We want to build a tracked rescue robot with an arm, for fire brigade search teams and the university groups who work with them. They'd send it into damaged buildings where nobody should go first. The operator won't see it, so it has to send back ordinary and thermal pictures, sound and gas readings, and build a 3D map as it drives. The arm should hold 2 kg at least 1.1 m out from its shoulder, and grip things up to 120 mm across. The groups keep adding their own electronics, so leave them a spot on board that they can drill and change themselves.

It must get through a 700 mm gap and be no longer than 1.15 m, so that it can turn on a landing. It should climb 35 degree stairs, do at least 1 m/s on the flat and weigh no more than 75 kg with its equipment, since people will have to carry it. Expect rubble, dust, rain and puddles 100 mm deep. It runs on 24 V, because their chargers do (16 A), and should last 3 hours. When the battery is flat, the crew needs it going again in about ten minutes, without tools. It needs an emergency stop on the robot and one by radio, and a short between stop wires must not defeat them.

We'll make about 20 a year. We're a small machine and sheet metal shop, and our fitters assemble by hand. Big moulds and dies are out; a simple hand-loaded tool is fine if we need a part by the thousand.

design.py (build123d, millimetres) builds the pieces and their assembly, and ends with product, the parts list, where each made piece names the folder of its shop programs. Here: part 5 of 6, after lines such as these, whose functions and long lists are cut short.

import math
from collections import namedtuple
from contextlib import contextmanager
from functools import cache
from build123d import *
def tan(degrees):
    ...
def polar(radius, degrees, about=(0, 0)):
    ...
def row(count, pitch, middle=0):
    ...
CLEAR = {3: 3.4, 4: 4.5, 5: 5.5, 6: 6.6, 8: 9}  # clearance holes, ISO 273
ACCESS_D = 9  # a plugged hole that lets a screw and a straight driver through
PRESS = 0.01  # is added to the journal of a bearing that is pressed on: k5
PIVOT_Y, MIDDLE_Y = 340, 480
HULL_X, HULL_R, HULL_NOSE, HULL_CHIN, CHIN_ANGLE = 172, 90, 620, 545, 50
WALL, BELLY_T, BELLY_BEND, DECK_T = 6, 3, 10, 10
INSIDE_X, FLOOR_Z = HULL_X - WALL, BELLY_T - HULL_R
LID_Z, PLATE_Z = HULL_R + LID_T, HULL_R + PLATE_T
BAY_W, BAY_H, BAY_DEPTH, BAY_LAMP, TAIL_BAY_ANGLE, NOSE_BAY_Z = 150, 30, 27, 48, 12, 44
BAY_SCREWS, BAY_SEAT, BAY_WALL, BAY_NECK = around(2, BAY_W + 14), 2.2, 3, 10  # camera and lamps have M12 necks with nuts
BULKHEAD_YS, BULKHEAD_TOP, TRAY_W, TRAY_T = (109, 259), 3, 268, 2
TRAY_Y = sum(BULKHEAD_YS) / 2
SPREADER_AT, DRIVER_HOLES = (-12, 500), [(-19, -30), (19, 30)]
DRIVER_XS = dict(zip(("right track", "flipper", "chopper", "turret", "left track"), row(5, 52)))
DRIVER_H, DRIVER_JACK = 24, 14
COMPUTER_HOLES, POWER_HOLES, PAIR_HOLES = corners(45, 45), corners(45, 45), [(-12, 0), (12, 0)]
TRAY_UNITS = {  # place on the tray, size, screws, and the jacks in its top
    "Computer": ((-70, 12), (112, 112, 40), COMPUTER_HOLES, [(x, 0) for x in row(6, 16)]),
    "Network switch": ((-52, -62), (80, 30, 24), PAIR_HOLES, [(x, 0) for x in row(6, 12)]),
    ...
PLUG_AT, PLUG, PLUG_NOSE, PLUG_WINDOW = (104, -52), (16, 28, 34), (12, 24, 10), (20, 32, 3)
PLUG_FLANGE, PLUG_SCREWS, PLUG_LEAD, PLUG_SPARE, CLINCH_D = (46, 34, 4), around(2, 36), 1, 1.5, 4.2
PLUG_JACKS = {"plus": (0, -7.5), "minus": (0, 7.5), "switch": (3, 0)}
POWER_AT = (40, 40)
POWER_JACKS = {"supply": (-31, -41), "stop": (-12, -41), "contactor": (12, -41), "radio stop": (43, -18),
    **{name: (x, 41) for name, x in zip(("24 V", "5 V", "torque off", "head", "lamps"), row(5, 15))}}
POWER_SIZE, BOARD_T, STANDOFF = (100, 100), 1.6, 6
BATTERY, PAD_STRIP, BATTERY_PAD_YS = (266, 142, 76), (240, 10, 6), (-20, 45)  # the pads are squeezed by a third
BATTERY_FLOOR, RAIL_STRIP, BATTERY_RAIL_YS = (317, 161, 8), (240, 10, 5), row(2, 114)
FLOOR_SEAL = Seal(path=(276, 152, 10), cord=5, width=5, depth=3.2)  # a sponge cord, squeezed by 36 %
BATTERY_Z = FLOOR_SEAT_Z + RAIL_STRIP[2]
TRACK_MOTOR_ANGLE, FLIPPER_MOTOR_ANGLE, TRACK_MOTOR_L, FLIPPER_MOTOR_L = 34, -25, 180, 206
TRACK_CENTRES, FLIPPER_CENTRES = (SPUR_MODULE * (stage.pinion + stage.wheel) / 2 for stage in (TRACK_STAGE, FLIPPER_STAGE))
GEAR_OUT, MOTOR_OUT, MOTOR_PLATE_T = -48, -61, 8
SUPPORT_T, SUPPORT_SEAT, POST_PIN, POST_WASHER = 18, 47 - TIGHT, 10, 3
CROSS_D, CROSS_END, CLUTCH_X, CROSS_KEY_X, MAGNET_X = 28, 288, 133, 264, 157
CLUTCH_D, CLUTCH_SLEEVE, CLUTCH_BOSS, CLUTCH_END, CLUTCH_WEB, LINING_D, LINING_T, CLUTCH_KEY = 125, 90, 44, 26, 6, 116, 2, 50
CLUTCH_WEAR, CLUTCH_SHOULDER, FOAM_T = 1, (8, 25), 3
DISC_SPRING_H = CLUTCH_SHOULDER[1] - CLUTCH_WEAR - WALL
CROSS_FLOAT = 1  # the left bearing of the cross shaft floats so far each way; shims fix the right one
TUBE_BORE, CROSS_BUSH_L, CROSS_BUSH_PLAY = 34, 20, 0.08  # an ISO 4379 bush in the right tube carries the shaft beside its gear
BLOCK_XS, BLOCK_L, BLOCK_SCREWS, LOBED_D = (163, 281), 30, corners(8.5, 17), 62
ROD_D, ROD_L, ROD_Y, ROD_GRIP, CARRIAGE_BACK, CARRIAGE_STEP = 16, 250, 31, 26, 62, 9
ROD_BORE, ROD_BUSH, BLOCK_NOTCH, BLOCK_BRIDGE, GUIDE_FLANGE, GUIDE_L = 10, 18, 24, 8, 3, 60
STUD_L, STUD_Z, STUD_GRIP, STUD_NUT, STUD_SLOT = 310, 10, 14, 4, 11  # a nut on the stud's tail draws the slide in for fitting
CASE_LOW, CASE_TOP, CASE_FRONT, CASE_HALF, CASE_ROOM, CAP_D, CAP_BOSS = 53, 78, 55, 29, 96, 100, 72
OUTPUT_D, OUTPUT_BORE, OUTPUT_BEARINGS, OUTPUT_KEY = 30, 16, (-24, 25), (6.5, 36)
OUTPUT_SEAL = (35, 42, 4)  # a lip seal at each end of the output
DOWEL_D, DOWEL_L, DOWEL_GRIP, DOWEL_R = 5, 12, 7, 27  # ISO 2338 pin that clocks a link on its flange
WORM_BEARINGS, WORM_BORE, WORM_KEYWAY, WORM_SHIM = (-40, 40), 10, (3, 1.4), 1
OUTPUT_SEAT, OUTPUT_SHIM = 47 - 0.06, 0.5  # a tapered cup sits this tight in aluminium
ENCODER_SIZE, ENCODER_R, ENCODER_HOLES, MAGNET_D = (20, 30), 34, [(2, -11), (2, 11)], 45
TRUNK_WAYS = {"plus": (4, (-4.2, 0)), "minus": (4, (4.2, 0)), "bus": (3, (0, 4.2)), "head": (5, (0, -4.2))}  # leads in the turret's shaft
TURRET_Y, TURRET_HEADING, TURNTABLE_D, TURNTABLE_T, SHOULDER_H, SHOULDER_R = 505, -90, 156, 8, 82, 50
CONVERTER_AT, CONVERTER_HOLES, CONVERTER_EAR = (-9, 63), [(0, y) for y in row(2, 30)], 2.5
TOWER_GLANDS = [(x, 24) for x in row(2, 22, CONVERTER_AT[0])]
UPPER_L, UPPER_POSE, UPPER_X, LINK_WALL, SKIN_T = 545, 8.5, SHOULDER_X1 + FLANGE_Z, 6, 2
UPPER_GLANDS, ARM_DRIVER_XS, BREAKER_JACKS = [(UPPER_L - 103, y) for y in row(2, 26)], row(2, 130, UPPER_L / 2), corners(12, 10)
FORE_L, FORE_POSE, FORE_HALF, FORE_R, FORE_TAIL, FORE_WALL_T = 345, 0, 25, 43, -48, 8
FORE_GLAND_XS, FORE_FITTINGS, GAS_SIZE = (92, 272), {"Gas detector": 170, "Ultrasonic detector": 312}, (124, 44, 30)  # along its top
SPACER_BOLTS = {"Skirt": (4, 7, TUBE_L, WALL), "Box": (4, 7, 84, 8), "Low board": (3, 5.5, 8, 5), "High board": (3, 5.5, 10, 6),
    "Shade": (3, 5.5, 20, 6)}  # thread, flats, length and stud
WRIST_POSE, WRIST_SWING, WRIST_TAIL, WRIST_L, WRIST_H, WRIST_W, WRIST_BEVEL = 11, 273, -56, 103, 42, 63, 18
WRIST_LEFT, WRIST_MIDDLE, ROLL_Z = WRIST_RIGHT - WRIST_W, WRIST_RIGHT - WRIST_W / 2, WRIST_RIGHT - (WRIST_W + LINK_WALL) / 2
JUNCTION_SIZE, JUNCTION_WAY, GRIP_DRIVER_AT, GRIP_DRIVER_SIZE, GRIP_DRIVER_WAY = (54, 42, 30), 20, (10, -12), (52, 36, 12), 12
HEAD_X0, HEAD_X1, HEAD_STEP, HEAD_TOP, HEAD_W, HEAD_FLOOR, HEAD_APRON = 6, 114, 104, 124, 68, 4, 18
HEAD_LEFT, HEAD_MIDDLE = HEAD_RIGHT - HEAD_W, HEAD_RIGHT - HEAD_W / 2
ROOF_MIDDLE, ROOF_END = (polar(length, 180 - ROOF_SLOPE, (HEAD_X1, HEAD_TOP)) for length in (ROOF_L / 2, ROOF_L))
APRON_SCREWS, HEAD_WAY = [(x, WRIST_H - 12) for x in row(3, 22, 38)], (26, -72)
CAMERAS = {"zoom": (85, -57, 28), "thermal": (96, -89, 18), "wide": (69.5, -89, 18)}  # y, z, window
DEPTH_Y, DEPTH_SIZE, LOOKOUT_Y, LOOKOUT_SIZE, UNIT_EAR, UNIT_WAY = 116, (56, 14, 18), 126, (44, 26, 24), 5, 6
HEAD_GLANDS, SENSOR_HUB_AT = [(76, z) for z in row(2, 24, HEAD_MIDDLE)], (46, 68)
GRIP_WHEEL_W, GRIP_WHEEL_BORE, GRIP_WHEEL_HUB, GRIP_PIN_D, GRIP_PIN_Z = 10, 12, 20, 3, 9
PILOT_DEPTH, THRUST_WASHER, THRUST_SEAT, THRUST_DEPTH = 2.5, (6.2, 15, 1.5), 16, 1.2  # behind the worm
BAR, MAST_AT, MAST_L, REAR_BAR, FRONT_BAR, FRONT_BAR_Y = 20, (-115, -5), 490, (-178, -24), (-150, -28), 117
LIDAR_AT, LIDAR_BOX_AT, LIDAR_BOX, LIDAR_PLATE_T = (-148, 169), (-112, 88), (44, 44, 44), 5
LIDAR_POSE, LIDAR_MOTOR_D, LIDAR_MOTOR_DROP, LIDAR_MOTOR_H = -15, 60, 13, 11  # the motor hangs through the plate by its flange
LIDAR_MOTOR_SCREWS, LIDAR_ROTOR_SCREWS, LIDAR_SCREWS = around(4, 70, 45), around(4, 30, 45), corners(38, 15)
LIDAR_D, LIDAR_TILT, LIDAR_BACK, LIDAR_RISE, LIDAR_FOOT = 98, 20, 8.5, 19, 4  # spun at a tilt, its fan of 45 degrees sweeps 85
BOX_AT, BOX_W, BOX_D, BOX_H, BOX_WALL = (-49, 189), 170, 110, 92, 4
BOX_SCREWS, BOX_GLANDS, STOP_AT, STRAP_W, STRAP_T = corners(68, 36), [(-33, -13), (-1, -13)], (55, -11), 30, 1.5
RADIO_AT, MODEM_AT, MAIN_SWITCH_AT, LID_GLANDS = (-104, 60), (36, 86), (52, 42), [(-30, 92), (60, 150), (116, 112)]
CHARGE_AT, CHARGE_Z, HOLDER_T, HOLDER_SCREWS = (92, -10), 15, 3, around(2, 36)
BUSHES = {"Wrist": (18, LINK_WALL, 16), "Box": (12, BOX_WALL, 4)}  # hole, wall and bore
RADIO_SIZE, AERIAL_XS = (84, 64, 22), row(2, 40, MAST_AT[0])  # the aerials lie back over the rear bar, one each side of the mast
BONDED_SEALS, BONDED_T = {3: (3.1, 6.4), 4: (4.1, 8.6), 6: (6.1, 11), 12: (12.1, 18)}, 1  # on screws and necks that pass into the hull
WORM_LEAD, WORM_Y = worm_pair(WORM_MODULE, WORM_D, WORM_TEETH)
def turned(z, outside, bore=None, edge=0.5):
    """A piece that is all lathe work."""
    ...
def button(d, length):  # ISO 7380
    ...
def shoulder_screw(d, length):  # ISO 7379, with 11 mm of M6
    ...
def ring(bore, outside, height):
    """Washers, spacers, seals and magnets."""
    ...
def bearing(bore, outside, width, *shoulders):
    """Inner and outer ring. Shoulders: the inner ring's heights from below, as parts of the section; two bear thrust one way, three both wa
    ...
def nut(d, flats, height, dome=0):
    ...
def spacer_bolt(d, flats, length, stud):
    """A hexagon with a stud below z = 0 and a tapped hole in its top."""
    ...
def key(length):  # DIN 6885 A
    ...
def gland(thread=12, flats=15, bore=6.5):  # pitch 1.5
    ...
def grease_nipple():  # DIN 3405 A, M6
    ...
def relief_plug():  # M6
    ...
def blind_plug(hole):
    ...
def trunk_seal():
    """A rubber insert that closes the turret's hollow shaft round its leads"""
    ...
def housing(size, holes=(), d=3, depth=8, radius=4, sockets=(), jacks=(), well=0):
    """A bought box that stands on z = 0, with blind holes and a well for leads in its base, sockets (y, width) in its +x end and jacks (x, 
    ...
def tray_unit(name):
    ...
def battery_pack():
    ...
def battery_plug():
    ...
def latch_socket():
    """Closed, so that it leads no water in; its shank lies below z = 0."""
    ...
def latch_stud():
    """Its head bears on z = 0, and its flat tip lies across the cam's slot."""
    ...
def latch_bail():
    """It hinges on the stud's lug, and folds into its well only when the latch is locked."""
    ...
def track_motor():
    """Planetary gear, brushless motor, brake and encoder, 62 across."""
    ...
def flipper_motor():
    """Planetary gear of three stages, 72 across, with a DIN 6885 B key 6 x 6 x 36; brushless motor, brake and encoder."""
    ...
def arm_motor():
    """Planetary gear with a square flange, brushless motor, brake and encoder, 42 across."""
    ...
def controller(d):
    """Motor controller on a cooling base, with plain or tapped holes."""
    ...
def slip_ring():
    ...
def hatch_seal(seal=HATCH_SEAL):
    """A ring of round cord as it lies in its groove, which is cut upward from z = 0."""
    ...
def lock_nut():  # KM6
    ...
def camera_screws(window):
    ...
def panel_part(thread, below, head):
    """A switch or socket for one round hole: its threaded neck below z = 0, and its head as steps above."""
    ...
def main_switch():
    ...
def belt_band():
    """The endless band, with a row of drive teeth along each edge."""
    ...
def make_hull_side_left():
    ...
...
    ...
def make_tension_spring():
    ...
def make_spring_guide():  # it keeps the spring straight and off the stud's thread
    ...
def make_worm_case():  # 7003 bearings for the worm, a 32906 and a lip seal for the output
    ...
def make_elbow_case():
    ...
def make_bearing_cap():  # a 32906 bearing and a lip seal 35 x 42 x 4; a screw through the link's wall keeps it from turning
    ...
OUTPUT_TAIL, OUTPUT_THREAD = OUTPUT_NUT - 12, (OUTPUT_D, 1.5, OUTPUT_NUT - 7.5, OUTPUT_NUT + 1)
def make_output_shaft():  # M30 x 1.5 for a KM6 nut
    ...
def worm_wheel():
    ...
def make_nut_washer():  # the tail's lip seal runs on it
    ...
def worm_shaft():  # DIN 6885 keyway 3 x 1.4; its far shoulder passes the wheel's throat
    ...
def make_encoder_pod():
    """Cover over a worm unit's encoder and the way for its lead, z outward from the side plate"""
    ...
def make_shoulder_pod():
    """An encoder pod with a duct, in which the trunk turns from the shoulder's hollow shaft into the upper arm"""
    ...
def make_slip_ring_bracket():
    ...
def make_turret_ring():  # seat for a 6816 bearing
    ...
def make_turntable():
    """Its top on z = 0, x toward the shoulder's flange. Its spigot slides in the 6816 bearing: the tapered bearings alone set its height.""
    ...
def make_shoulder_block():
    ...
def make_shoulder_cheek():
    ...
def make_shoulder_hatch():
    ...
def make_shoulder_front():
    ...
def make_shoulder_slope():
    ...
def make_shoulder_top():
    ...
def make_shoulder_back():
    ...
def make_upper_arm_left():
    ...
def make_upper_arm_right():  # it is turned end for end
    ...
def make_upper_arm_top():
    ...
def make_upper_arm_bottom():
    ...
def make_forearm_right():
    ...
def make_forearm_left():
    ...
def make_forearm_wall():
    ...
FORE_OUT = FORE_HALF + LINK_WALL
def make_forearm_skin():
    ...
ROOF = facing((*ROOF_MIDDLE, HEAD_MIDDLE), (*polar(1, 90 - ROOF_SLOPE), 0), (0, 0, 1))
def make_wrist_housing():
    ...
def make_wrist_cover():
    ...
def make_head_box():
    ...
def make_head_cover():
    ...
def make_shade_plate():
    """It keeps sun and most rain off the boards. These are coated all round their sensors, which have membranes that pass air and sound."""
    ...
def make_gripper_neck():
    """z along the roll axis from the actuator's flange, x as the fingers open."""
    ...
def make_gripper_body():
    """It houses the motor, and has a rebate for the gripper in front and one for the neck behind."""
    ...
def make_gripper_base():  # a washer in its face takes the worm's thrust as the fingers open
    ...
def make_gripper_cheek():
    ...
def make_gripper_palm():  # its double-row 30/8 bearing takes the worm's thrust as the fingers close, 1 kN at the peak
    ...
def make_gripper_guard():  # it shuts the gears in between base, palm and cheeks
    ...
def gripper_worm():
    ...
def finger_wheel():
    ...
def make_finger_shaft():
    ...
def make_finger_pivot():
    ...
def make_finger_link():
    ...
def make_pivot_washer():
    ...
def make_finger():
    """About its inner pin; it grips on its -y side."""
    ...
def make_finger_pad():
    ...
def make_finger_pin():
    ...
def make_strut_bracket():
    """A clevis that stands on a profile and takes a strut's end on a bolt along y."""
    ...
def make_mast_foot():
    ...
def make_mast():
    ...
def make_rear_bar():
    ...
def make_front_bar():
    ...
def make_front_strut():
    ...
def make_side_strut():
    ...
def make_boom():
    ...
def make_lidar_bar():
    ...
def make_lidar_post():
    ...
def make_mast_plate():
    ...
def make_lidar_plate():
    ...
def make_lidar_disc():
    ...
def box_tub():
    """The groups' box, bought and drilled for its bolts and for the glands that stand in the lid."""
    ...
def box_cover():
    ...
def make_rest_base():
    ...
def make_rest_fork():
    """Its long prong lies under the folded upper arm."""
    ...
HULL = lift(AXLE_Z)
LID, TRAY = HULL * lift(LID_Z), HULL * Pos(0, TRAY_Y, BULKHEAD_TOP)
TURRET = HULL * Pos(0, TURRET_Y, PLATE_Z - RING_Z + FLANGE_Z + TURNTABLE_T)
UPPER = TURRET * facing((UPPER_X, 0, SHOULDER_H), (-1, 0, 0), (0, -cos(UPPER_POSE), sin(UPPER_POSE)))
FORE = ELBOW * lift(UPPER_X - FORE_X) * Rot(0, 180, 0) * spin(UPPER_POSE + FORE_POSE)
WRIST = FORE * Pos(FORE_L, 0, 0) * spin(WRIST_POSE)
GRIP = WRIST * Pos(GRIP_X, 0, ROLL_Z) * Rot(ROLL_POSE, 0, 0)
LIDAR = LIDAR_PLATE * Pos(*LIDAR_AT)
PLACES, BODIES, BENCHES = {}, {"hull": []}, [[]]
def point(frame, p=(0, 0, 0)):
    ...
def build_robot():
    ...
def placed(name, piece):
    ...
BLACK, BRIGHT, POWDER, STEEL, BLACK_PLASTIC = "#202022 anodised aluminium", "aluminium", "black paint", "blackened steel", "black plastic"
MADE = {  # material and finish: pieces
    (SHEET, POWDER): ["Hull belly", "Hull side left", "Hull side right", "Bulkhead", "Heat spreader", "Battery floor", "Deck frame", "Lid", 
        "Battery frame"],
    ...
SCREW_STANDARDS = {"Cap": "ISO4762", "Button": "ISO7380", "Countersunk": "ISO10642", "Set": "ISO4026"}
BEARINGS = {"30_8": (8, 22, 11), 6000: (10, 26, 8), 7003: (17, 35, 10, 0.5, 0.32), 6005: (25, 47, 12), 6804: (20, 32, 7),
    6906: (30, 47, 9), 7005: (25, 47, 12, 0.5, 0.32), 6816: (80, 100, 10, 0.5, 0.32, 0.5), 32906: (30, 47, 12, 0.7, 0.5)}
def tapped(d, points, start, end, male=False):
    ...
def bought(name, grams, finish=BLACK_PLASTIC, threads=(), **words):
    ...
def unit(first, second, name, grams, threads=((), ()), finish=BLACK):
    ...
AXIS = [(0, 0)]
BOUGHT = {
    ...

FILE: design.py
    "Brake chopper": bought("brake chopper for a 24 V bus, 25 A peak, with its resistor", 130, BRIGHT),
    "Arm motor controller": bought("brushless motor controller 24 V 10 A, CAN, with two-channel safe torque off and brake output", 110, BRIGHT,
        tapped(3, DRIVER_HOLES, 0, 5)),
    "Gripper controller": bought("sealed brushless motor controller 24 V 3 A, 6 A peak, CAN, with two-channel safe torque off and brake output", 45, "white paint",
        tapped(3, PAIR_HOLES, 0, 8)),
    "Battery": bought("lithium-ion battery 24 V 720 Wh, 100 A, 150 A peak, with protection board, remote disconnect and thermistor", 4800, "blue plastic"),
    "Battery plug": bought("keyed blind-mate battery plug, floating 1.5 each way in its flange, 2 poles 100 A, 150 A peak, and 2 signal pins", 35,
        "yellow plastic"),
    "Battery seal": bought("endless closed-cell EPDM sponge cord 5 x 840, with skin", 8, "black foam", material="foam"),
    **{f"Latch {part}": bought("stainless quarter-turn fastener 6, captive stud with spring-folded bail, closed press-in socket with sprung cam and detent, "
        "clamps 200 N, bears 1.5 kN", grams, "stainless steel") for part, grams in (("socket", 11), ("stud", 5), ("bail", 1.5))},
    "Clinch nut": {"bought": "CLINCH M3"},
    "Battery rail": bought("rubber strip 10 x 5", 14, "black rubber", material="rubber EPDM"),
    "Hull vent": bought("pressure relief vent M12 x 1.5, IP68", 6, BLACK_PLASTIC, tapped(12, AXIS, 0, -8, True)),
    "Battery pad": bought("foam strip 10 x 6", 3, "black foam", material="foam"),
    "Computer": bought("fanless computer 24 V 35 W, with CAN", 650, BLACK, tapped(3, COMPUTER_HOLES, 0, 8)),
    **{name: bought(rating, grams, finish, tapped(d, TRAY_UNITS[name][2] if name in TRAY_UNITS else PAIR_HOLES, 0, 8))
        for name, rating, grams, finish, d in (
        ("Network switch", "Ethernet switch 24 V 3 W, with passive PoE", 70, BLACK, 3),
        ("Inertial unit", "inertial measurement unit 5 V 0.5 W, with USB", 50, "orange plastic", 3),
        ("Contactor", "contactor 150 A, coil 24 V 2 W, with precharge stage and mirror contact", 230, BLACK_PLASTIC, 3),
        ("Main fuse", "battery fuse holder with three fuses: 100 A, 20 A and 10 A", 70, BLACK_PLASTIC, 3),
        ("Branch fuses", "fuse block 150 A with return bar and six fuses: 2 x 40 A, 2 x 30 A, 20 A and 10 A", 140, BLACK_PLASTIC, 3),
        ("Arm breakers", "terminal block 40 A with three self-resetting fuses 15 A", 50, BLACK_PLASTIC, 3),
        ("Sensor hub", "camera and sensor hub 12 V 2 W, with Ethernet", 40, BLACK, 3),
        ("Gas detector", "gas sensor unit 12 V 1 W", 140, "dark grey plastic", 3),
        ("Ultrasonic detector", "ultrasonic leak detector 12 V 1 W", 70, BLACK_PLASTIC, 3),
        ("Lidar interface", "lidar interface box 24 V 1 W, PoE", 80, "dark grey plastic", 3),
        ("Radio", "wireless access point 24 V 6 W, PoE", 120, "white plastic", 4),
        ("Radio stop", "radio stop receiver 12 V 1 W with two safety contacts and a changeover reset contact", 80, BLACK_PLASTIC, 4))},
    **{f"{name.title()} camera": bought(f"{name} camera module 12 V 3 W", grams, BLACK, tapped(3, camera_screws(CAMERAS[name][2]), 0, -8))
        for name, grams in (("zoom", 110), ("thermal", 45), ("wide", 35))},
    "Head converter": bought("sealed DC converter 24 V to 12 V 40 W, with Ethernet passed through", 45, "white plastic"),
    "Zoom window": bought("glass window 28 x 2", 3, "clear", material="glass"),
    "Thermal window": bought("germanium infrared window 18 x 2", 2.7, "clear"),
    "Wide window": bought("glass window 18 x 2", 1.3, "clear", material="glass"),
    "Depth camera": bought("depth camera 5 V 2 W", 40, BLACK),
    "Lookout camera": bought("camera 12 V 2 W", 45),
    "Junction box": bought("sealed junction box with terminals and self-resetting fuses 4 A and 3 A", 55, "#c8c8c0 plastic"),
    "Lidar": bought("3D lidar 24 V 14 W, 360 x 45 degrees, with Ethernet", 450, BLACK, tapped(4, LIDAR_SCREWS, 0, 9)),
    "Hull camera": bought("sealed camera 24 V 1 W, PoE", 20, "dark grey plastic", tapped(12, AXIS, 0, -BAY_NECK, True)),
    "Hull lamp": bought("sealed LED lamp 12 V 1 W", 10, "white plastic", tapped(12, AXIS, 0, -BAY_NECK, True)),
    "Stop button": bought("emergency stop button 22 mm, 2 NC, 24 V 3 A", 50, "#d01818 plastic", tapped(22, AXIS, 0, -20, True)),
    "Stop collar": bought("emergency stop collar 22 mm", 2, "yellow plastic"),
    "Main switch": bought("short rotary switch 22 mm, 24 V 2 A, with side lead", 25, "#c0281e plastic", tapped(22, AXIS, 0, -14, True)),
    "Charging socket": bought("M12 power socket for charging, 24 V 16 A, with cap", 35, "brass", tapped(12, AXIS, 0, -16, True)),
    "Panel nut": bought("ring nut M22 x 1.5", 3, BLACK_PLASTIC, tapped(22, AXIS, 0, 5)),
    "Box strap": bought("webbing strap 30 x 1.5", 12, "black fabric", material="fabric"),
    "Box tub": bought("ABS enclosure 170 x 110 x 92 with walls of 4, drilled", 265, "#c8c8c0 plastic"),
    "Box cover": bought("cover of the ABS enclosure, with its gasket, drilled", 76, "#c8c8c0 plastic"),
    "Charging gland": bought("cable gland M16 x 1.5", 9, BLACK_PLASTIC, tapped(16, AXIS, 0, -8, True)),
    "Cable gland": {"bought": "GLAND M12", "finish": BLACK_PLASTIC},
    "Gland nut": {"bought": "ISO4035 M12x1.5"},
    "Tension stud": {"bought": f"ROD M8x{STUD_L}"},
    "Stud nut": {"bought": "ISO4035 M8"},
    "Dowel": {"bought": f"ISO2338 {DOWEL_D}x{DOWEL_L}"},
    "Wheel pin": {"bought": f"ISO2338 {GRIP_PIN_D}x{GRIP_WHEEL_HUB}"},
    "Guide rod": bought(f"hardened and ground stainless hollow shaft {ROD_D} h6 x {ROD_BORE} x {ROD_L}", 238, "stainless steel"),
    "Guide bush": bought(f"dry-running PTFE-filled polymer bush {ROD_D} x {ROD_BUSH} x {BLOCK_L}", 2.4, "dark grey plastic", material="acetal (POM)"),
    "Access plug": bought(f"rubber blanking plug {ACCESS_D}", 0.5, "black rubber", material="rubber EPDM"),
    "Trunk seal": bought(f"slit cable insert {OUTPUT_BORE} with four holes", 3, "black rubber", material="rubber EPDM"),
    "Hatch seal": bought("O-ring 355 x 3", 10, "black rubber", material="rubber NBR"),
    "Nut M3": {"bought": "ISO4032 M3"},
    "Nut M5": {"bought": "ISO4032 M5"},
    "Bay screw": {"bought": "ISO7380 M3x6", "finish": "black stainless steel"},
    "Dome nut": {"bought": "DIN1587 M12"},
    "Tapping screw": {"bought": "TAPPING 2.9x9.5"},
    "Lock nut": bought("lock nut KM6, M30 x 1.5, stainless A4", 43, "stainless steel", tapped(30, AXIS, 0, 7)),  # it leaves the encoder's field alone
    "Grease nipple": bought("flush grease nipple DIN 3405 A, M6", 2, "zinc steel", tapped(6, AXIS, 0, -6, True)),
    "Relief plug": bought("sealing screw plug M6 with hexagon socket", 2, "zinc steel", tapped(6, AXIS, 0, -6, True)),
    "Output shim": bought("bearing shim 40 x 47, picked to set the preload, about 0.5 thick", 2, "steel"),
    "Worm shim": bought("shim DIN 988 25 x 35, picked to set the end play, about 1 thick", 4, "steel"),
    "Bearing shim": bought("bearing shim 41 x 47 x 1", 3, "steel"),
    "Cross shaft bush": bought(f"self-lubricating bronze bush ISO 4379, {CROSS_D} x {TUBE_BORE} x {CROSS_BUSH_L}", 50, "bronze", material="phosphor bronze"),
    "Thrust washer": bought("oiled sintered bronze thrust washer 6.2 x 15 x 1.5", 1.5, "bronze", material="sintered bronze"),
    "Clutch spring": bought("fifteen disc springs 18 x 8.2 x 1 in series, 22.5 free, 1.23 kN at 18", 24, STEEL),
    "Clutch screw": bought("shoulder screw ISO 7379, 8 x 25, M6", 17, STEEL, tapped(6, AXIS, -CLUTCH_SHOULDER[1], -CLUTCH_SHOULDER[1] - 11, True)),
    "Clutch lining": bought("moulded dry friction lining for torque limiters, 116 x 90 x 2", 16, "brown plastic"),
    "Clutch seal": bought("closed-cell NBR foam ring 117 x 124 x 3", 1, "black foam", material="foam"),
    **{f"Bonded seal M{d}": bought(f"self-centring bonded sealing washer M{d}, stainless with an NBR lip", round((rim ** 2 - bore ** 2) / 200, 2),
        "stainless steel") for d, (bore, rim) in BONDED_SEALS.items()},
    "Post washer": bought("thick washer DIN 7349, 6.4 x 17 x 3", 4.6, "stainless steel"),
    "Gear washer": bought("shaft end washer 8.4 x 35 x 4", 28, "zinc steel"),
    "Axle washer": bought("washer ISO 7093, 8.4 x 24 x 2", 6, "stainless steel"),
    "Roller washer": bought("washer ISO 7093, 5.3 x 15 x 1.2", 1.5, "stainless steel"),
    "Drive seal": bought("lip seal 30 x 40 x 7", 7, "black rubber", material="rubber NBR"),
    "Flipper seal": bought("lip seal 28 x 40 x 7", 8, "black rubber", material="rubber NBR"),
    "Output seal": bought("lip seal 35 x 42 x 4", 3, "black rubber", material="rubber NBR"),
    "Magnet ring": bought("encoder magnet ring 28 x 45 x 3, sintered NdFeB N42, diametrally magnetised, epoxy coated", 22, "dark grey paint"),
    "Corner bracket": bought("corner bracket for 20 mm profile", 7, BRIGHT),
    **{f"{name} grommet": bought(f"rubber grommet for a hole of {hole} in a wall of {wall}", 1, "black rubber", material="rubber EPDM")
        for name, (hole, wall, _) in BUSHES.items()},
    **{f"{name} bolt": bought(f"aluminium hexagon spacer bolt M{d} x {length}, male and female", round(flats ** 2 * length / 450, 1), BRIGHT,
        tapped(d, AXIS, 0, -stud, True) + tapped(d, AXIS, length, max(length - 2.5 * d, 2))) for name, (d, flats, length, stud) in SPACER_BOLTS.items()},
    "Slot nut": bought("slot nut M5 for a 6 mm slot", 2, "zinc steel", tapped(5, AXIS, -1.8, -5.6)),
    **{f"Key {length}": bought(f"parallel key DIN 6885 A 8 x 7 x {length}", 0.4 * length, "steel") for length in (20, 36, 40, 50)},
    f"Spacer {STANDOFF}": bought(f"spacer tube 3.2 x 6 x {STANDOFF}", 0.36, BRIGHT),
    **{f"Bearing {size} {part} ring": {"bought": f"BEARING {size}"} for size in (6000, 6005, 6804) for part in ("inner", "outer")},
    **unit("Bearing 30_8 outer ring", "Bearing 30_8 inner ring", "sealed double-row angular contact bearing 30/8, 8 x 22 x 11", (14, 6), finish="steel"),
    **unit("Bearing 6906 outer ring", "Bearing 6906 inner ring", "sealed thin ball bearing 6906, 30 x 47 x 9", (30, 20), finish="steel"),
    **unit("Bearing 7005 outer ring", "Bearing 7005 inner ring", "sealed angular contact ball bearing 7005 B, 25 x 47 x 12, matched in pairs", (48, 26),
        finish="steel"),
    **unit("Bearing 6816 outer ring", "Bearing 6816 inner ring", "sealed thin ball bearing 6816, 80 x 100 x 10", (90, 60), finish="steel"),
    **unit("Bearing 7003 outer ring", "Bearing 7003 inner ring", "angular contact ball bearing 7003, 17 x 35 x 10", (28, 12), finish="steel"),
    **unit("Bearing 32906 outer ring", "Bearing 32906 inner ring", "tapered roller bearing 32906, 30 x 47 x 12", (46, 26), finish="steel"),
}


def piece_list():
    made = {name: {"folder": "finger_link" if name.endswith(" link") else name.lower().replace(" ", "_"), "material": material, "finish": finish}
        for (material, finish), names in MADE.items() for name in names}
    standard = {name: {"bought": f"{SCREW_STANDARDS[name.split()[0]]} {name.split()[2]}", "finish": "stainless steel"} for name in PLACES if " screw M" in name}
    for name, (d, pitch, start, end) in (("Drive shaft", DRIVE_THREAD), ("Output shaft", OUTPUT_THREAD)):
        made[name]["threads"] = [{"male": True, "d": d, "pitch": pitch, "from": [0, 0, start], "to": [0, 0, end]}]
    return made | BOUGHT | standard


# ---------------------------------------------------------------- cables
RED, DARK, WHITE, GREY = "#b01828 plastic", "black rubber", "white plastic", "grey plastic"


def stations_of(stretches):
    """Each stretch is a body, a frame, and points in that frame. Gives the points with their bodies, and the ways from each to the next."""
    stations = [(body, Vector(point(frame, p))) for body, frame, *points in stretches for p in points]
    return stations, [(b[1] - a[1]).normalized() for a, b in zip(stations, stations[1:])]


def cable(d, finish, *stretches):
    """A lead that hangs free, in a curve through its points."""
    stations, ways = stations_of(stretches)
    return {"d": d, "finish": finish, "through": [[body, list(at), list((a + b).normalized())] for (body, at), a, b in zip(stations, ways[:1] + ways,
        ways + ways[-1:])]}


def laid(d, finish, *stretches):
    """A lead that runs straight from corner to corner, and takes each at a radius of three diameters."""
    stations, ways = stations_of(stretches)
    through = [(*stations[0], ways[0])]
    for (body, at), a, b in zip(stations[1:], ways, ways[1:]):
        setback = 3 * d * tan(a.get_angle(b) / 2)
        through += [(body, at - a * setback, a), (body, at + b * setback, b)]
    return {"d": d, "finish": finish, "through": [[body, list(at), list(way)] for body, at, way in [*through, (*stations[-1], ways[-1])]]}


def one_lead(*lengths):
    return lengths[0] | {"through": [station for length in lengths for station in length["through"]]}


def coil(about, radius, z, turns, start=0, climb=4):
    return [(*polar(radius, start + 60 * k, about), z + climb * k / 6) for k in range(round(6 * turns) + 1)]


def hull_harness():
    """Each end is two points: the one in its jack, and the corner where the lead turns away."""
    def run(d, finish, start, *rest):
        *middle, end = rest
        return laid(d, finish, ("hull", HULL, *start, *middle, *end[::-1]))

    def jack(name, k, z):
        (x, y), size, _, jacks = TRAY_UNITS[name]
        return [(x + jacks[k][0], TRAY_Y + y + jacks[k][1], height) for height in (BULKHEAD_TOP + TRAY_T + size[2] - 4, z)]

    def board(name, z, beside=0):
        x, y = at_each([POWER_AT], [POWER_JACKS[name]])[0]
        return [(x + beside, TRAY_Y + y, height) for height in (BULKHEAD_TOP + TRAY_T + STANDOFF + BOARD_T + 8, z)]

    def driver(name, end, x, z):
        return [(SPREADER_AT[0] + DRIVER_XS[name] + x, SPREADER_AT[1] + end * DRIVER_JACK, height) for height in (FLOOR_Z + WALL + DRIVER_H - 5, z)]

    def plug(name, z):
        x, y = at_each([PLUG_AT], [PLUG_JACKS[name]])[0]
        return [(x, TRAY_Y + y, height) for height in (BATTERY_Z + BATTERY[2] + PLUG[2] - 6, z)]

    def tail(x, at, length=TRACK_MOTOR_L):
        return [(math.copysign(length - HULL_X - MOTOR_OUT - 3, x), *at), (x, *at)]

    def gland(at, z):
        return [(*at, LID_Z + 8), (*at, z)]

    def slip(x, z):
        return [(x, TURRET_Y - y, z) for y in (13, 36)]

    def lane(x, z=24):
        """Forward over the cross shaft and the flipper's motor."""
        return [(x, 322, z), (x, 425, z - 10)]

    def feed(d, k, name):
        end = driver(name, -1, -8, -14)
        return run(d, RED, jack("Branch fuses", k, 70), (end[0][0], 284, 56), *lane(end[0][0]), end)

    def rear(x):
        return [(x, *polar(r, 180 - TAIL_BAY_ANGLE)) for r in (58, 42)]

    def nose(x):
        return [(x, HULL_NOSE - y, NOSE_BAY_Z) for y in (32, 46)]

    (lidar_gland, stop_gland), (radio_gland, modem_gland, charge_gland), (stop_at,) = LID_BOX_GLANDS, LID_GLANDS, at_each([BOX_AT], [STOP_AT])
    power = [
        run(8, RED, plug("plus", 78), jack("Main fuse", 3, 78)),
        run(8, DARK, plug("minus", 78), jack("Branch fuses", 9, 78)),
        run(8, RED, jack("Main fuse", 2, 78), jack("Contactor", 0, 78)),
        run(8, RED, jack("Contactor", 2, 78), jack("Branch fuses", 6, 78)),
        *[feed(*way) for way in ((9, 0, "right track"), (7, 1, "flipper"), (8, 2, "chopper"), (6, 4, "turret"), (9, 5, "left track"))],
        run(8, RED, jack("Branch fuses", 3, 70), (8, 278, 62), (0, 322, 22), (0, 435, 4), slip(0, -27)),
        run(3, RED, jack("Main fuse", 0, 44), (44, 176, 50), board("supply", 50, -2.5)),
        run(3, DARK, jack("Branch fuses", 8, 44), (90, 193, 44), board("supply", 42, 2.5)),
        cable(7, RED, ("hull", LID, (*charge_gland, -8), (*charge_gland, 20), (*charge_gland, 26), (115, 96, 48), (112, 72, 42), (102, 48, 22), (CHARGE_AT[0], 20, CHARGE_Z),
            (CHARGE_AT[0], 2, CHARGE_Z))),
        run(3, RED, [(charge_gland[0] - 1.5, charge_gland[1], z) for z in (88, 56)], (86, 120, 48), jack("Main fuse", 1, 46)),
        run(3, DARK, [(charge_gland[0] + 1.5, charge_gland[1], z) for z in (88, 56)], (138, 122, 44), jack("Branch fuses", 7, 44)),
        run(3, DARK, [(MAIN_SWITCH_AT[0], MAIN_SWITCH_AT[1] + y, 82) for y in (11, 54)], (84, 98, 62), (140, 98, 56), (140, 132, 56),
            plug("switch", 56)),
        run(3, DARK, board("24 V", 56, -2), jack("Computer", 4, 56)),
        run(3, DARK, board("24 V", 50, 2), (-8, 180, 50), jack("Network switch", 5, 50)),
        run(3, DARK, board("5 V", 50), (-60, 176, 50), jack("Inertial unit", 1, 50)),
        run(4, DARK, board("head", 44), *lane(-9, 28), slip(-4, -16)),
    ]
    motors = [
        run(9, DARK, driver("right track", -1, 7, -22), (-146, 454, -30), (-146, 325, -30), (-144, 275, 12), (-144, 100, 12),  # clear of the battery's way
            tail(-142, polar(TRACK_CENTRES, -TRACK_MOTOR_ANGLE))),
        run(9, DARK, driver("left track", -1, 5, -14), (93, 425, 20), (93, 290, 32), (144, 245, 58), tail(144, polar(TRACK_CENTRES, TRACK_MOTOR_ANGLE))),
        run(6, DARK, driver("flipper", -1, 7, -30), (-122, 462, -38),
            tail(-122, polar(FLIPPER_CENTRES, FLIPPER_MOTOR_ANGLE, (PIVOT_Y, 0)), FLIPPER_MOTOR_L)),
        run(5, DARK, driver("turret", -1, 7, -14), (47, 425, 16), (WORM_Y, 288, 26), [(WORM_Y, 314, 61), (WORM_Y, 288, 61)]),
        run(2.5, GREY, [(-156, 380, 0), (-140, 380, 0)], (-90, 500, -20), driver("flipper", 1, 0, -30)),
        run(2.5, GREY, [(0, 465, 22.5), (0, 465, 6)], (22, 474, -2), (40, 500, -20), driver("turret", 1, 0, -30)),
    ]
    stop = [
        run(3, DARK, board("contactor", 64), jack("Contactor", 1, 64)),
        run(3, GREY, board("torque off", 54, -2), jack("Computer", 5, 56)),
        run(3, GREY, board("torque off", 40, 2), (-100, 290, 34), *lane(-104), (-102, 496, -14), driver("right track", 1, 0, -30)),
        one_lead(run(4, RED, board("stop", 60), gland(stop_gland, 66)),
            laid(4, RED, ("hull", LID, (*stop_gland, 20), (*stop_gland, 40), (*stop_at, 40), (*stop_at, 57)))),
        one_lead(run(5, RED, board("radio stop", 62), gland(modem_gland, 66)),
            cable(5, RED, ("hull", LID, (*modem_gland, 14), (*modem_gland, 26), (70, 138, 44), (88, 122, 38), (98, 104, 18), (90, 88, 8), (76, 86, 7),
                (67, 86, 7)))),
    ]
    data = [
        run(3, GREY, jack("Computer", 0, 56), (-136, 262, 50), *lane(-136), (-136, 496, -14), driver("right track", 1, -9, -30)),
        *[run(3, GREY, driver(a, 1, 9, -47), driver(b, 1, -9, -47))
            for a, b in (("right track", "flipper"), ("flipper", "turret"), ("turret", "left track"))],
        run(3, GREY, driver("left track", 1, 0, -24), (62, 496, -24), (58, 466, -18), slip(2, -8)),
        run(4, GREY, jack("Computer", 2, 56), (-50, 258, 52), *lane(9, 30), slip(4, -16)),
        run(3, GREY, jack("Computer", 3, 56), jack("Inertial unit", 0, 54)),
        run(3, GREY, jack("Computer", 1, 56), jack("Network switch", 0, 54)),
        run(3, GREY, rear(0), (-30, 96, -2), (-34, 98, 44), jack("Network switch", 4, 44)),
        run(3, GREY, nose(0), (-80, 572, 40), (-90, 340, 50), (-84, 250, 54), jack("Network switch", 1, 54)),
        one_lead(run(4, WHITE, jack("Network switch", 3, 56), gland(radio_gland, 66)),
            cable(4, WHITE, ("hull", LID, (*radio_gland, 14), (*radio_gland, 26), (-22, 86, 44), (-8, 76, 36), (-16, 72, 15), (-40, 72, 11), (-66, 72, 11)))),
        one_lead(run(4, WHITE, jack("Network switch", 2, 60), gland(lidar_gland, 66)),
            laid(4, WHITE, ("hull", LID, (*lidar_gland, 24), (*lidar_gland, 108), (lidar_gland[0], 204, 108), (-108, 204, 108))),
            cable(4, WHITE, ("hull", LID, *coil((-94, 176), 28, 110, 2, 180, 4.5),
                (-126, 120, 120), (-130, 44, 140), (-128, 12, 210), (-122, 10, 300), (-120, 12, 385), (-122, 26, 420), (-122, 52, 429),
                (-122, 70, 429)))),
        cable(4, DARK, ("hull", LID, (-102, 70, 429), (-102, 58, 429), (-103, 44, 412), (-108, 60, 392), (-132, 130, 374), (-145, 158, 368),
            (*LIDAR_AT, 384), (*LIDAR_AT, 403))),
        *[cable(4, WHITE, ("hull", LID, (x, RADIO_AT[1] - RADIO_SIZE[1] / 2, 14), (x, 12, 24), (x, MAST_AT[1], BAR + 7), (x, -22, 22), (x, -36, 9)))
            for x in AERIAL_XS],
        cable(4, DARK, ("lidar", LIDAR, (0, 0, -2), (0, 0, LIDAR_MOTOR_H + LIDAR_RISE))),
    ]
    lamps = [
        run(2.5, DARK, board("lamps", 50, -2), (78, 180, 52), (78, 98, 40), (56, 96, -2), rear(BAY_LAMP + 1.5)),
        run(2.5, DARK, rear(BAY_LAMP - 1.5), (0, -36, 16), rear(-BAY_LAMP)),
        run(2.5, DARK, board("lamps", 44, 2), (90, 330, 40), (90, 570, 42), nose(BAY_LAMP + 1.5)),
        run(2.5, DARK, nose(BAY_LAMP - 1.5), (0, 574, 54), nose(-BAY_LAMP)),
    ]
    return power + motors + stop + data + lamps


def arm_harness():
    def driver(k, end, z, y=-8):
        return [(ARM_DRIVER_XS[k] + end * DRIVER_JACK, height, z) for height in (DRIVER_H - 5 - CASE_LOW, y)]

    def breaker(k, y=-8, beside=0):
        return [(UPPER_L / 2 + BREAKER_JACKS[k][0] + beside, height, -BREAKER_JACKS[k][1]) for height in (DRIVER_H - 4 - CASE_LOW, y)]

    def mirrored(points):
        return [(UPPER_L - x, y, z) for x, y, z in points]

    def riser(name, z):
        """From the slip ring up the turret's shaft."""
        return [(*TRUNK_WAYS[name][1], height) for height in (-104, z)]

    def duct(x, y, spread):
        """Out of the shoulder's hollow shaft, in which the leads twist, and through the pod into the upper arm."""
        return [(x, y, -54), (62, spread, -54), (62, spread, -14)]

    def tower_gland(k, *ys):
        return [(TOWER_GLANDS[k][0], y, TOWER_GLANDS[k][1]) for y in ys]

    def converter_jack(s):
        return [(CONVERTER_AT[0] + 9 * s, y, CONVERTER_AT[1]) for y in (-82, -94)]

    def elbow_gland(k, *ys):
        return [(UPPER_GLANDS[k][0], y, UPPER_GLANDS[k][1]) for y in ys]

    def elbow_loop(k):
        across, z = UPPER_GLANDS[k][1], 12 - 24 * k
        upper = [*elbow_gland(k, -65, -81), (UPPER_L - 106, -108 + 12 * k, across + 24), (UPPER_L - 98, -110 + 12 * k, 58 + 8 * k),
            (UPPER_L - 50, -104, 76 + 14 * k)]
        return ("upper arm", UPPER, *upper), ("forearm", FORE, (-56, -70, z + 14), (-76, -10, z + 12), (-66, 44, z + 4), (-25, 52, z), (40, 50, z))

    def fore_gland(k):
        return [(FORE_GLAND_XS[k], FORE_R + y, 0) for y in (32, 14, 0, -12)]

    def junction(k, x):
        """The k-th of six leads that lie side by side in the junction box's well, and a point on its way into the wrist."""
        return [(at, *polar(5.8, 60 * k + 30, (0, WRIST_MIDDLE))) for at in (WRIST_TAIL - 3, x)]

    def through_wrist(d, finish, k, x, y):
        """Down the forearm's right side, and through the tilt actuator's hollow shaft, in which it twists."""
        end = junction(k, -34)[::-1]
        return laid(d, finish, ("forearm", FORE, (FORE_L + 2.4 * x, 36, 47), (FORE_L + x, y, 47)), ("wrist", WRIST, (*polar(math.hypot(x, y),
            math.degrees(math.atan2(y, x)) - WRIST_POSE), end[0][2]), *end))

    def grip_driver(x):
        return [(GRIP_DRIVER_AT[0] + x, GRIP_DRIVER_AT[1], WRIST_LEFT + z) for z in (-5, 20)]

    def hub(k, z=-80, x=0, y=0):
        return [(row(4, 13, SENSOR_HUB_AT[0])[k] + x, SENSOR_HUB_AT[1] + y, height) for height in (HEAD_LEFT + 12, z)]

    def head_gland(k, *xs):
        return [(HEAD_X0 + x, *HEAD_GLANDS[k]) for x in xs]

    motor = [(191, WORM_Y, 0), (218, WORM_Y, 0), (216, 20, 0), *driver(0, -1, 0, -4)[::-1]]
    encoder = [(42, 0, -39), (52, -4, -40), (62, -14, -38), (62, -16, -10), *driver(0, -1, -10, -16)[::-1]]
    gas_end, gas_y = FORE_FITTINGS["Gas detector"] + GAS_SIZE[0] / 2, FORE_R + SKIN_T + GAS_SIZE[2] / 2
    spare = [(*polar(28 + 0.6 * k, 30 - 60 * k, (178, 0)), -FORE_OUT - 2) for k in range(17)]  # coiled flat on the forearm's side
    return [
        *[laid(4, finish, ("turret", TURRET, *riser(name, SHOULDER_H + 4.5 * s)),
            ("upper arm", UPPER, *duct(0, 4.5 * s, 7 * s), *breaker(1, 7 * s, 2.2 * s)[::-1])) for name, finish, s in (("plus", RED, 1), ("minus", DARK, -1))],
        laid(3, GREY, ("turret", TURRET, *riser("bus", SHOULDER_H)), ("upper arm", UPPER, *duct(-4, 1, 2.5), *driver(0, 1, -10, 2.5)[::-1])),
        one_lead(laid(5, RED, ("turret", TURRET, *riser("head", 20), *tower_gland(0, -28, -72))),
            cable(5, RED, ("turret", TURRET, *tower_gland(0, -82, -96), (-26, -116, 43), *converter_jack(-1)[::-1]))),
        one_lead(cable(4, DARK, ("turret", TURRET, *converter_jack(1), (8, -126, 72), (22, -152, 50), (12, -130, 24), *tower_gland(1, -98, -82))),
            laid(4, DARK, ("turret", TURRET, *tower_gland(1, -72, -24), (12, -4, SHOULDER_H)),
                ("upper arm", UPPER, *duct(4, -1, -2.5), (230, 14, -20), (310, 14, -20), *elbow_gland(1, 0, -53))),
            cable(4, DARK, *elbow_loop(1), ("forearm", FORE, (70, 51, 16), (106, 51, 27), (230, 51, 28), (290, 58, 44), (318, 58, 47), (331, 51, 47))),
            through_wrist(4, DARK, 2, -3, -2.5)),
        *[laid(5, DARK, ("upper arm", UPPER, *breaker(2 * k), *driver(k, 1 - 2 * k, 10)[::-1])) for k in range(2)],
        laid(3, GREY, ("upper arm", UPPER, *driver(0, 1, 0, -18), *driver(1, -1, 0, -18)[::-1])),
        laid(3, GREY, ("upper arm", UPPER, *driver(1, -1, -10, -18), *breaker(3, -18, 3)[::-1])),
        one_lead(laid(5, DARK, ("upper arm", UPPER, *breaker(3, 2, -2), *elbow_gland(0, 2, -53))),
            cable(5, DARK, *elbow_loop(0), ("forearm", FORE, (51, 60, 12), (57, 82, 9), (73, 92, 5), (85, 88, 1), *fore_gland(0), (118, 0, -2),
                (260, -8, -8), (FORE_L - 36, -8, -8)))),
        one_lead(cable(5, DARK, ("forearm", FORE, (FORE_L - 36, 8, -8), (292, 10, -6), *fore_gland(1)[::-1], (284, 104, 10), (316, 108, 36),
            (341, 76, 47))), through_wrist(5, DARK, 0, 0, 3.4)),
        *[laid(d, finish, ("upper arm", UPPER, *points)) for d, finish, run in ((5, DARK, motor), (2.5, GREY, encoder)) for points in (run, mirrored(run))],
        cable(4, RED, ("forearm", FORE, (gas_end - 4, gas_y, 11), (gas_end + 10, gas_y, 11), (262, 62, 14), (276, 64, 13), (287, 65, 11))),
        one_lead(cable(3, WHITE, ("forearm", FORE, (gas_end - 4, gas_y, -11), (gas_end + 6, gas_y, -11), (246, 56, -25), (232, 42, -34), (206, 30, -35),
            *spare, (160, 40, -33), (200, 52, -28), (244, 70, -18), (262, 84, 14), (300, 84, 40), (344, 66, 43))), through_wrist(3, WHITE, 1, 3, -2.5)),
        laid(4, DARK, ("wrist", WRIST, *junction(3, -30), (-6, -24, -72), (40, -23, ROLL_Z), (68, -23, ROLL_Z))),
        laid(3, DARK, ("wrist", WRIST, *junction(4, -30), *grip_driver(-2.5)[::-1])),
        laid(4, DARK, ("wrist", WRIST, *grip_driver(2.5), (36, 0, ROLL_Z), (58, 0, ROLL_Z))),
        cable(4, DARK, ("head", GRIP, (-150, 0, 0), (-133, 0, 0))),
        laid(4, GREY, ("wrist", WRIST, *junction(5, -30), (HEAD_WAY[0], 16, HEAD_WAY[1]), *hub(0, HEAD_WAY[1], -0.5)[::-1])),
        laid(2.5, GREY, ("wrist", WRIST, *hub(1, -58, -2), (51, 72, -58))),
        laid(2.5, GREY, ("wrist", WRIST, *hub(2, -79, 2), (60, 95, -80), (79, 95, -82))),
        laid(2.5, GREY, ("wrist", WRIST, *hub(3, -79), (85, 68, -80))),
        laid(2.5, GREY, ("wrist", WRIST, *hub(2, -79, -2), (54, 113, -79), (88, DEPTH_Y, HEAD_MIDDLE), (HEAD_X1 + 3, DEPTH_Y, HEAD_MIDDLE))),
        laid(2.5, GREY, ("wrist", WRIST, *hub(1, -79, 2), (49, 98, -84), (60, LOOKOUT_Y, HEAD_MIDDLE), (ROOF_END[0] - 3, LOOKOUT_Y, HEAD_MIDDLE))),
        *[one_lead(laid(3, finish, ("wrist", WRIST, *inside, *head_gland(k, 16, 0))),
            cable(3, finish, ("wrist", WRIST, *head_gland(k, -14, -24), (-34, 100, z), (-22, 140, z)), ("wrist", WRIST * ROOF, *end)))
            for k, (finish, inside, z, end) in enumerate((
                (RED, hub(1, -79, 0, 3), -88, [(-12, -72, 12), (0, -48, 11), (0, -35, 11)]),
                (WHITE, hub(1, -60, -3, 3), -54, [(8, -70, 30), (0, -44, 37), (0, -31, 36), (0, -26, 27)])))],
    ]


if __name__ == "__main__":
    build_robot()

    assembly = Compound(children=[
        *placed("Track belt cleat", make_track_belt_cleat()),  # Track belt cleat
        *placed("Track belt band", belt_band()),  # Track belt band
        *placed("Hull belly", make_hull_belly()),  # Hull belly
        *placed("Hull side left", make_hull_side_left()),  # Hull side left
        *placed("Hull side right", make_hull_side_right()),  # Hull side right
        *placed("Bulkhead", make_bulkhead()),  # Bulkhead
        *placed("Heat spreader", make_heat_spreader()),  # Heat spreader
        *placed("Battery floor", make_battery_floor()),  # Battery floor
        *placed("Battery frame", make_battery_frame()),  # Battery frame
        *placed("Deck frame", make_deck_frame()),  # Deck frame
        *placed("Tail camera bay", make_tail_camera_bay()),  # Tail camera bay
        *placed("Nose camera bay", make_nose_camera_bay()),  # Nose camera bay
        *placed("Encoder board", make_encoder_board()),  # Encoder board
        *placed("Roller post", make_roller_post()),  # Roller post
        *placed("Idler axle", make_idler_axle()),  # Idler axle
        *placed("Pinion support", make_pinion_support()),  # Pinion support
        *placed("Drive housing", make_drive_housing()),  # Drive housing
        *placed("Outer spacer", make_outer_spacer()),  # Outer spacer
        *placed("Inner spacer", make_inner_spacer()),  # Inner spacer
        *placed("Drive shaft", make_drive_shaft()),  # Drive shaft
        *placed("Seal cover", make_seal_cover()),  # Seal cover
        *placed("Track gear", make_track_gear()),  # Track gear
        *placed("Motor plate", make_motor_plate()),  # Motor plate
        *placed("Pinion", make_pinion()),  # Pinion
        *placed("Flipper motor plate", make_flipper_motor_plate()),  # Flipper motor plate
        *placed("Flipper pinion", make_flipper_pinion()),  # Flipper pinion
        *placed("Flipper pinion support", make_flipper_pinion_support()),  # Flipper pinion support
        *placed("Motor post", make_motor_post()),  # Motor post
        *placed("Clutch hub", make_clutch_hub()),  # Clutch hub
        *placed("Clutch lining", ring(CLUTCH_SLEEVE + 0.2, LINING_D, LINING_T)),  # Clutch lining
        *placed("Flipper gear", make_flipper_gear()),  # Flipper gear
        *placed("Clutch plate", make_clutch_plate()),  # Clutch plate
        *placed("Cross shaft", make_cross_shaft()),  # Cross shaft
        *placed("Flipper tube", make_flipper_tube()),  # Flipper tube
        *placed("Tray", make_tray()),  # Tray
        *placed("Power board", make_power_board()),  # Power board
        *placed("Worm case", make_worm_case()),  # Worm case
        *placed("Worm", worm_shaft()),  # Worm
        *placed("Output shaft", make_output_shaft()),  # Output shaft
        *placed("Bearing cap", make_bearing_cap()),  # Bearing cap
        *placed("Worm wheel", worm_wheel()),  # Worm wheel
        *placed("Nut washer", make_nut_washer()),  # Nut washer
        *placed("Slip ring bracket", make_slip_ring_bracket()),  # Slip ring bracket
        *placed("Turret plate", make_turret_plate()),  # Turret plate
        *placed("Turret ring", make_turret_ring()),  # Turret ring
        *placed("Turntable", make_turntable()),  # Turntable
        *placed("Shoulder block", make_shoulder_block()),  # Shoulder block
        *placed("Shoulder cheek", make_shoulder_cheek()),  # Shoulder cheek
        *placed("Shoulder front", make_shoulder_front()),  # Shoulder front
        *placed("Shoulder slope", make_shoulder_slope()),  # Shoulder slope
        *placed("Shoulder top", make_shoulder_top()),  # Shoulder top
        *placed("Shoulder back", make_shoulder_back()),  # Shoulder back
        *placed("Shoulder hatch", make_shoulder_hatch()),  # Shoulder hatch
        *placed("Lid", make_lid()),  # Lid
        *placed("Rest base", make_rest_base()),  # Rest base
        *placed("Rest fork", make_rest_fork()),  # Rest fork
        *placed("Rear bar", make_rear_bar()),  # Rear bar
        *placed("Front bar", make_front_bar()),  # Front bar
        *placed("Mast", make_mast()),  # Mast
        *placed("Side strut", make_side_strut()),  # Side strut
        *placed("Mast foot", make_mast_foot()),  # Mast foot
        *placed("Strut bracket", make_strut_bracket()),  # Strut bracket
        *placed("Front strut", make_front_strut()),  # Front strut
        *placed("Boom", make_boom()),  # Boom
        *placed("Mast plate", make_mast_plate()),  # Mast plate
        *placed("Lidar bar", make_lidar_bar()),  # Lidar bar
        *placed("Lidar plate", make_lidar_plate()),  # Lidar plate
        *placed("Lidar post", make_lidar_post()),  # Lidar post
        *placed("Lidar disc", make_lidar_disc()),  # Lidar disc
        *placed("Box tub", box_tub()),  # Box tub
        *placed("Box cover", box_cover()),  # Box cover
        *placed("Upper arm left", make_upper_arm_left()),  # Upper arm left
        *placed("Elbow case", make_elbow_case()),  # Elbow case
        *placed("Upper arm right", make_upper_arm_right()),  # Upper arm right
        *placed("Encoder pod", make_encoder_pod()),  # Encoder pod
        *placed("Shoulder pod", make_shoulder_pod()),  # Shoulder pod
        *placed("Upper arm bottom", make_upper_arm_bottom()),  # Upper arm bottom
        *placed("Upper arm top", make_upper_arm_top()),  # Upper arm top
        *placed("Forearm right", make_forearm_right()),  # Forearm right
        *placed("Forearm wall", make_forearm_wall()),  # Forearm wall
        *placed("Forearm skin", make_forearm_skin()),  # Forearm skin
        *placed("Forearm left", make_forearm_left()),  # Forearm left
        *placed("Head box", make_head_box()),  # Head box
        *placed("Wrist housing", make_wrist_housing()),  # Wrist housing
        *placed("Wrist cover", make_wrist_cover()),  # Wrist cover
        *placed("Gripper neck", make_gripper_neck()),  # Gripper neck
        *placed("Gripper body", make_gripper_body()),  # Gripper body
        *placed("Gripper base", make_gripper_base()),  # Gripper base
        *placed("Gripper worm", gripper_worm()),  # Gripper worm
        *placed("Thrust washer", ring(*THRUST_WASHER)),  # Thrust washer
        *placed("Gripper palm", make_gripper_palm()),  # Gripper palm
        *placed("Finger wheel", finger_wheel()),  # Finger wheel
        *placed("Finger shaft", make_finger_shaft()),  # Finger shaft
        *placed("Gripper guard", make_gripper_guard()),  # Gripper guard
        *placed("Gripper cheek", make_gripper_cheek()),  # Gripper cheek
        *placed("Finger pivot", make_finger_pivot()),  # Finger pivot
        *placed("Inner link", make_finger_link()),  # Inner link
        *placed("Pivot washer", make_pivot_washer()),  # Pivot washer
        *placed("Outer link", make_finger_link()),  # Outer link
        *placed("Finger", make_finger()),  # Finger
        *placed("Finger pin", make_finger_pin()),  # Finger pin
        *placed("Finger pad", make_finger_pad()),  # Finger pad
        *placed("Head cover", make_head_cover()),  # Head cover
        *placed("Sensor board", make_sensor_board()),  # Sensor board
        *placed("Microphone board", make_microphone_board()),  # Microphone board
        *placed("Shade plate", make_shade_plate()),  # Shade plate
        *placed("Drive hub", make_drive_hub()),  # Drive hub
        *placed("Wheel disc", make_wheel_disc()),  # Wheel disc
        *placed("Wheel star", make_wheel_star()),  # Wheel star
        *placed("Idler hub", make_idler_hub()),  # Idler hub
        *placed("Idler spacer", make_idler_spacer()),  # Idler spacer
        *placed("Skirt plate", make_skirt_plate()),  # Skirt plate
        *placed("Roller", make_roller()),  # Roller
        *placed("Carriage", make_carriage()),  # Carriage
        *placed("Guide block", make_guide_block()),  # Guide block
        *placed("Bush block", make_bush_block()),  # Bush block
        *placed("Tension spring", make_tension_spring()),  # Tension spring
        *placed("Spring guide", make_spring_guide()),  # Spring guide
        *placed("Flipper arm", make_flipper_arm()),  # Flipper arm
        *placed("Flipper hub", make_flipper_hub()),  # Flipper hub
        *placed("Lobed nut", make_lobed_nut()),  # Lobed nut
        *placed("Hull camera", turned(-BAY_NECK, [(12, 0), (22, 14), (14, 17)])),  # Hull camera
        *placed("Hull lamp", turned(-BAY_NECK, [(12, 0), (18, 16)])),  # Hull lamp
        *placed("Bay screw", button(3, 6)),  # Bay screw
        *placed("Spacer 6", ring(3.2, 6, 6)),  # Spacer 6
        *placed("Bearing 6005 inner ring", bearing(*BEARINGS[6005])[0]),  # Bearing 6005 inner ring
        *placed("Bearing 6005 outer ring", bearing(*BEARINGS[6005])[1]),  # Bearing 6005 outer ring
        *placed("Bearing 6906 inner ring", bearing(*BEARINGS[6906])[0]),  # Bearing 6906 inner ring
        *placed("Bearing 6906 outer ring", bearing(*BEARINGS[6906])[1]),  # Bearing 6906 outer ring
        *placed("Bearing 7005 inner ring", bearing(*BEARINGS[7005])[0]),  # Bearing 7005 inner ring
        *placed("Bearing 7005 outer ring", bearing(*BEARINGS[7005])[1]),  # Bearing 7005 outer ring
        *placed("Key 20", key(20)),  # Key 20
        *placed("Drive seal", ring(30, 40, 7)),  # Drive seal
        *placed("Gear washer", ring(8.4, 35, 4)),  # Gear washer
        *placed("Track motor case", track_motor()[0]),  # Track motor case
        *placed("Track motor shaft", track_motor()[1]),  # Track motor shaft
        *placed("Cross shaft bush", ring(CROSS_D + CROSS_BUSH_PLAY, TUBE_BORE + 3 * PRESS, CROSS_BUSH_L)),  # Cross shaft bush
        *placed("Clutch spring", ring(8.2, 18, DISC_SPRING_H)),  # Clutch spring
        *placed("Clutch screw", shoulder_screw(*CLUTCH_SHOULDER)),  # Clutch screw
        *placed("Clutch seal", ring(LINING_D + 1, CLUTCH_D - 1, FOAM_T)),  # Clutch seal
        *placed("Post washer", ring(6.4, 17, POST_WASHER)),  # Post washer
        *placed("Bearing shim", ring(41, 46.9, CROSS_FLOAT)),  # Bearing shim
        *placed("Key 50", key(CLUTCH_KEY)),  # Key 50
        *placed("Magnet ring", ring(CROSS_D + 0.05, MAGNET_D, 3)),  # Magnet ring
        *placed("Flipper seal", ring(CROSS_D, 40, 7)),  # Flipper seal
        *placed("Flipper motor case", flipper_motor()[0]),  # Flipper motor case
        *placed("Flipper motor shaft", flipper_motor()[1]),  # Flipper motor shaft
        *placed("Base motor controller", controller(CLEAR[3])),  # Base motor controller
        *placed("Brake chopper", controller(CLEAR[3])),  # Brake chopper
        *placed("Battery", battery_pack()),  # Battery
        *placed("Battery plug", battery_plug()),  # Battery plug
        *placed("Battery pad", housing(PAD_STRIP, radius=1)),  # Battery pad
        *placed("Battery rail", housing(RAIL_STRIP, radius=1)),  # Battery rail
        *placed("Battery seal", hatch_seal(FLOOR_SEAL)),  # Battery seal
        *placed("Latch socket", latch_socket()),  # Latch socket
        *placed("Latch stud", latch_stud()),  # Latch stud
        *placed("Latch bail", latch_bail()),  # Latch bail
        *placed("Clinch nut", turned(-0.9, [(CLINCH_D, 0), (6.3, 1.5)], [(3, 1.5)], 0)),  # Clinch nut
        *placed("Computer", tray_unit("Computer")),  # Computer
        *placed("Network switch", tray_unit("Network switch")),  # Network switch
        *placed("Inertial unit", tray_unit("Inertial unit")),  # Inertial unit
        *placed("Contactor", tray_unit("Contactor")),  # Contactor
        *placed("Main fuse", tray_unit("Main fuse")),  # Main fuse
        *placed("Branch fuses", tray_unit("Branch fuses")),  # Branch fuses
        *placed("Nut M3", nut(3, 5.5, 2.4)),  # Nut M3
        *placed("Nut M5", nut(5, 8, 4.7)),  # Nut M5
        *placed("Bearing 32906 inner ring", bearing(*BEARINGS[32906])[0]),  # Bearing 32906 inner ring
        *placed("Bearing 32906 outer ring", bearing(*BEARINGS[32906])[1]),  # Bearing 32906 outer ring
        *placed("Bearing 7003 inner ring", bearing(*BEARINGS[7003])[0]),  # Bearing 7003 inner ring
        *placed("Bearing 7003 outer ring", bearing(*BEARINGS[7003])[1]),  # Bearing 7003 outer ring
        *placed("Worm shim", ring(25, 34.9, WORM_SHIM)),  # Worm shim
        *placed("Arm motor case", arm_motor()[0]),  # Arm motor case
        *placed("Arm motor shaft", arm_motor()[1]),  # Arm motor shaft
        *placed("Dowel", turned(0, [(DOWEL_D, DOWEL_L)])),  # Dowel
        *placed("Wheel pin", turned(0, [(GRIP_PIN_D, GRIP_WHEEL_HUB)], edge=0.3)),  # Wheel pin
        *placed("Output seal", ring(*OUTPUT_SEAL)),  # Output seal
        *placed("Grease nipple", grease_nipple()),  # Grease nipple
        *placed("Relief plug", relief_plug()),  # Relief plug
        *placed("Output shim", ring(40, 46.9, OUTPUT_SHIM)),  # Output shim
        *placed("Key 36", key(36)),  # Key 36
        *placed("Lock nut", lock_nut()),  # Lock nut
        *placed("Slip ring case", slip_ring()[0]),  # Slip ring case
        *placed("Slip ring rotor", slip_ring()[1]),  # Slip ring rotor
        *placed("Hatch seal", hatch_seal()),  # Hatch seal
        *placed("Bonded seal M3", ring(*BONDED_SEALS[3], BONDED_T)),  # Bonded seal M3
        *placed("Bonded seal M4", ring(*BONDED_SEALS[4], BONDED_T)),  # Bonded seal M4
        *placed("Bonded seal M6", ring(*BONDED_SEALS[6], BONDED_T)),  # Bonded seal M6
        *placed("Bonded seal M12", ring(*BONDED_SEALS[12], BONDED_T)),  # Bonded seal M12
        *placed("Bearing 6816 inner ring", bearing(*BEARINGS[6816])[0]),  # Bearing 6816 inner ring
        *placed("Bearing 6816 outer ring", bearing(*BEARINGS[6816])[1]),  # Bearing 6816 outer ring
        *placed("Cable gland", gland()),  # Cable gland
        *placed("Charging gland", gland(16, 20, 7.5)),  # Charging gland
        *placed("Hull vent", panel_part(12, 8, [(17, 8)])),  # Hull vent
        *placed("Trunk seal", trunk_seal()),  # Trunk seal
        *placed("Access plug", blind_plug(ACCESS_D)),  # Access plug
        *placed("Main switch", main_switch()),  # Main switch
        *placed("Panel nut", ring(22, 30, 5)),  # Panel nut
        *placed("Charging socket", panel_part(12, 16, [(18, 3), (15, 18)])),  # Charging socket
        *placed("Socket holder", make_socket_holder()),  # Socket holder
        *placed("Skirt bolt", spacer_bolt(*SPACER_BOLTS["Skirt"])),  # Skirt bolt
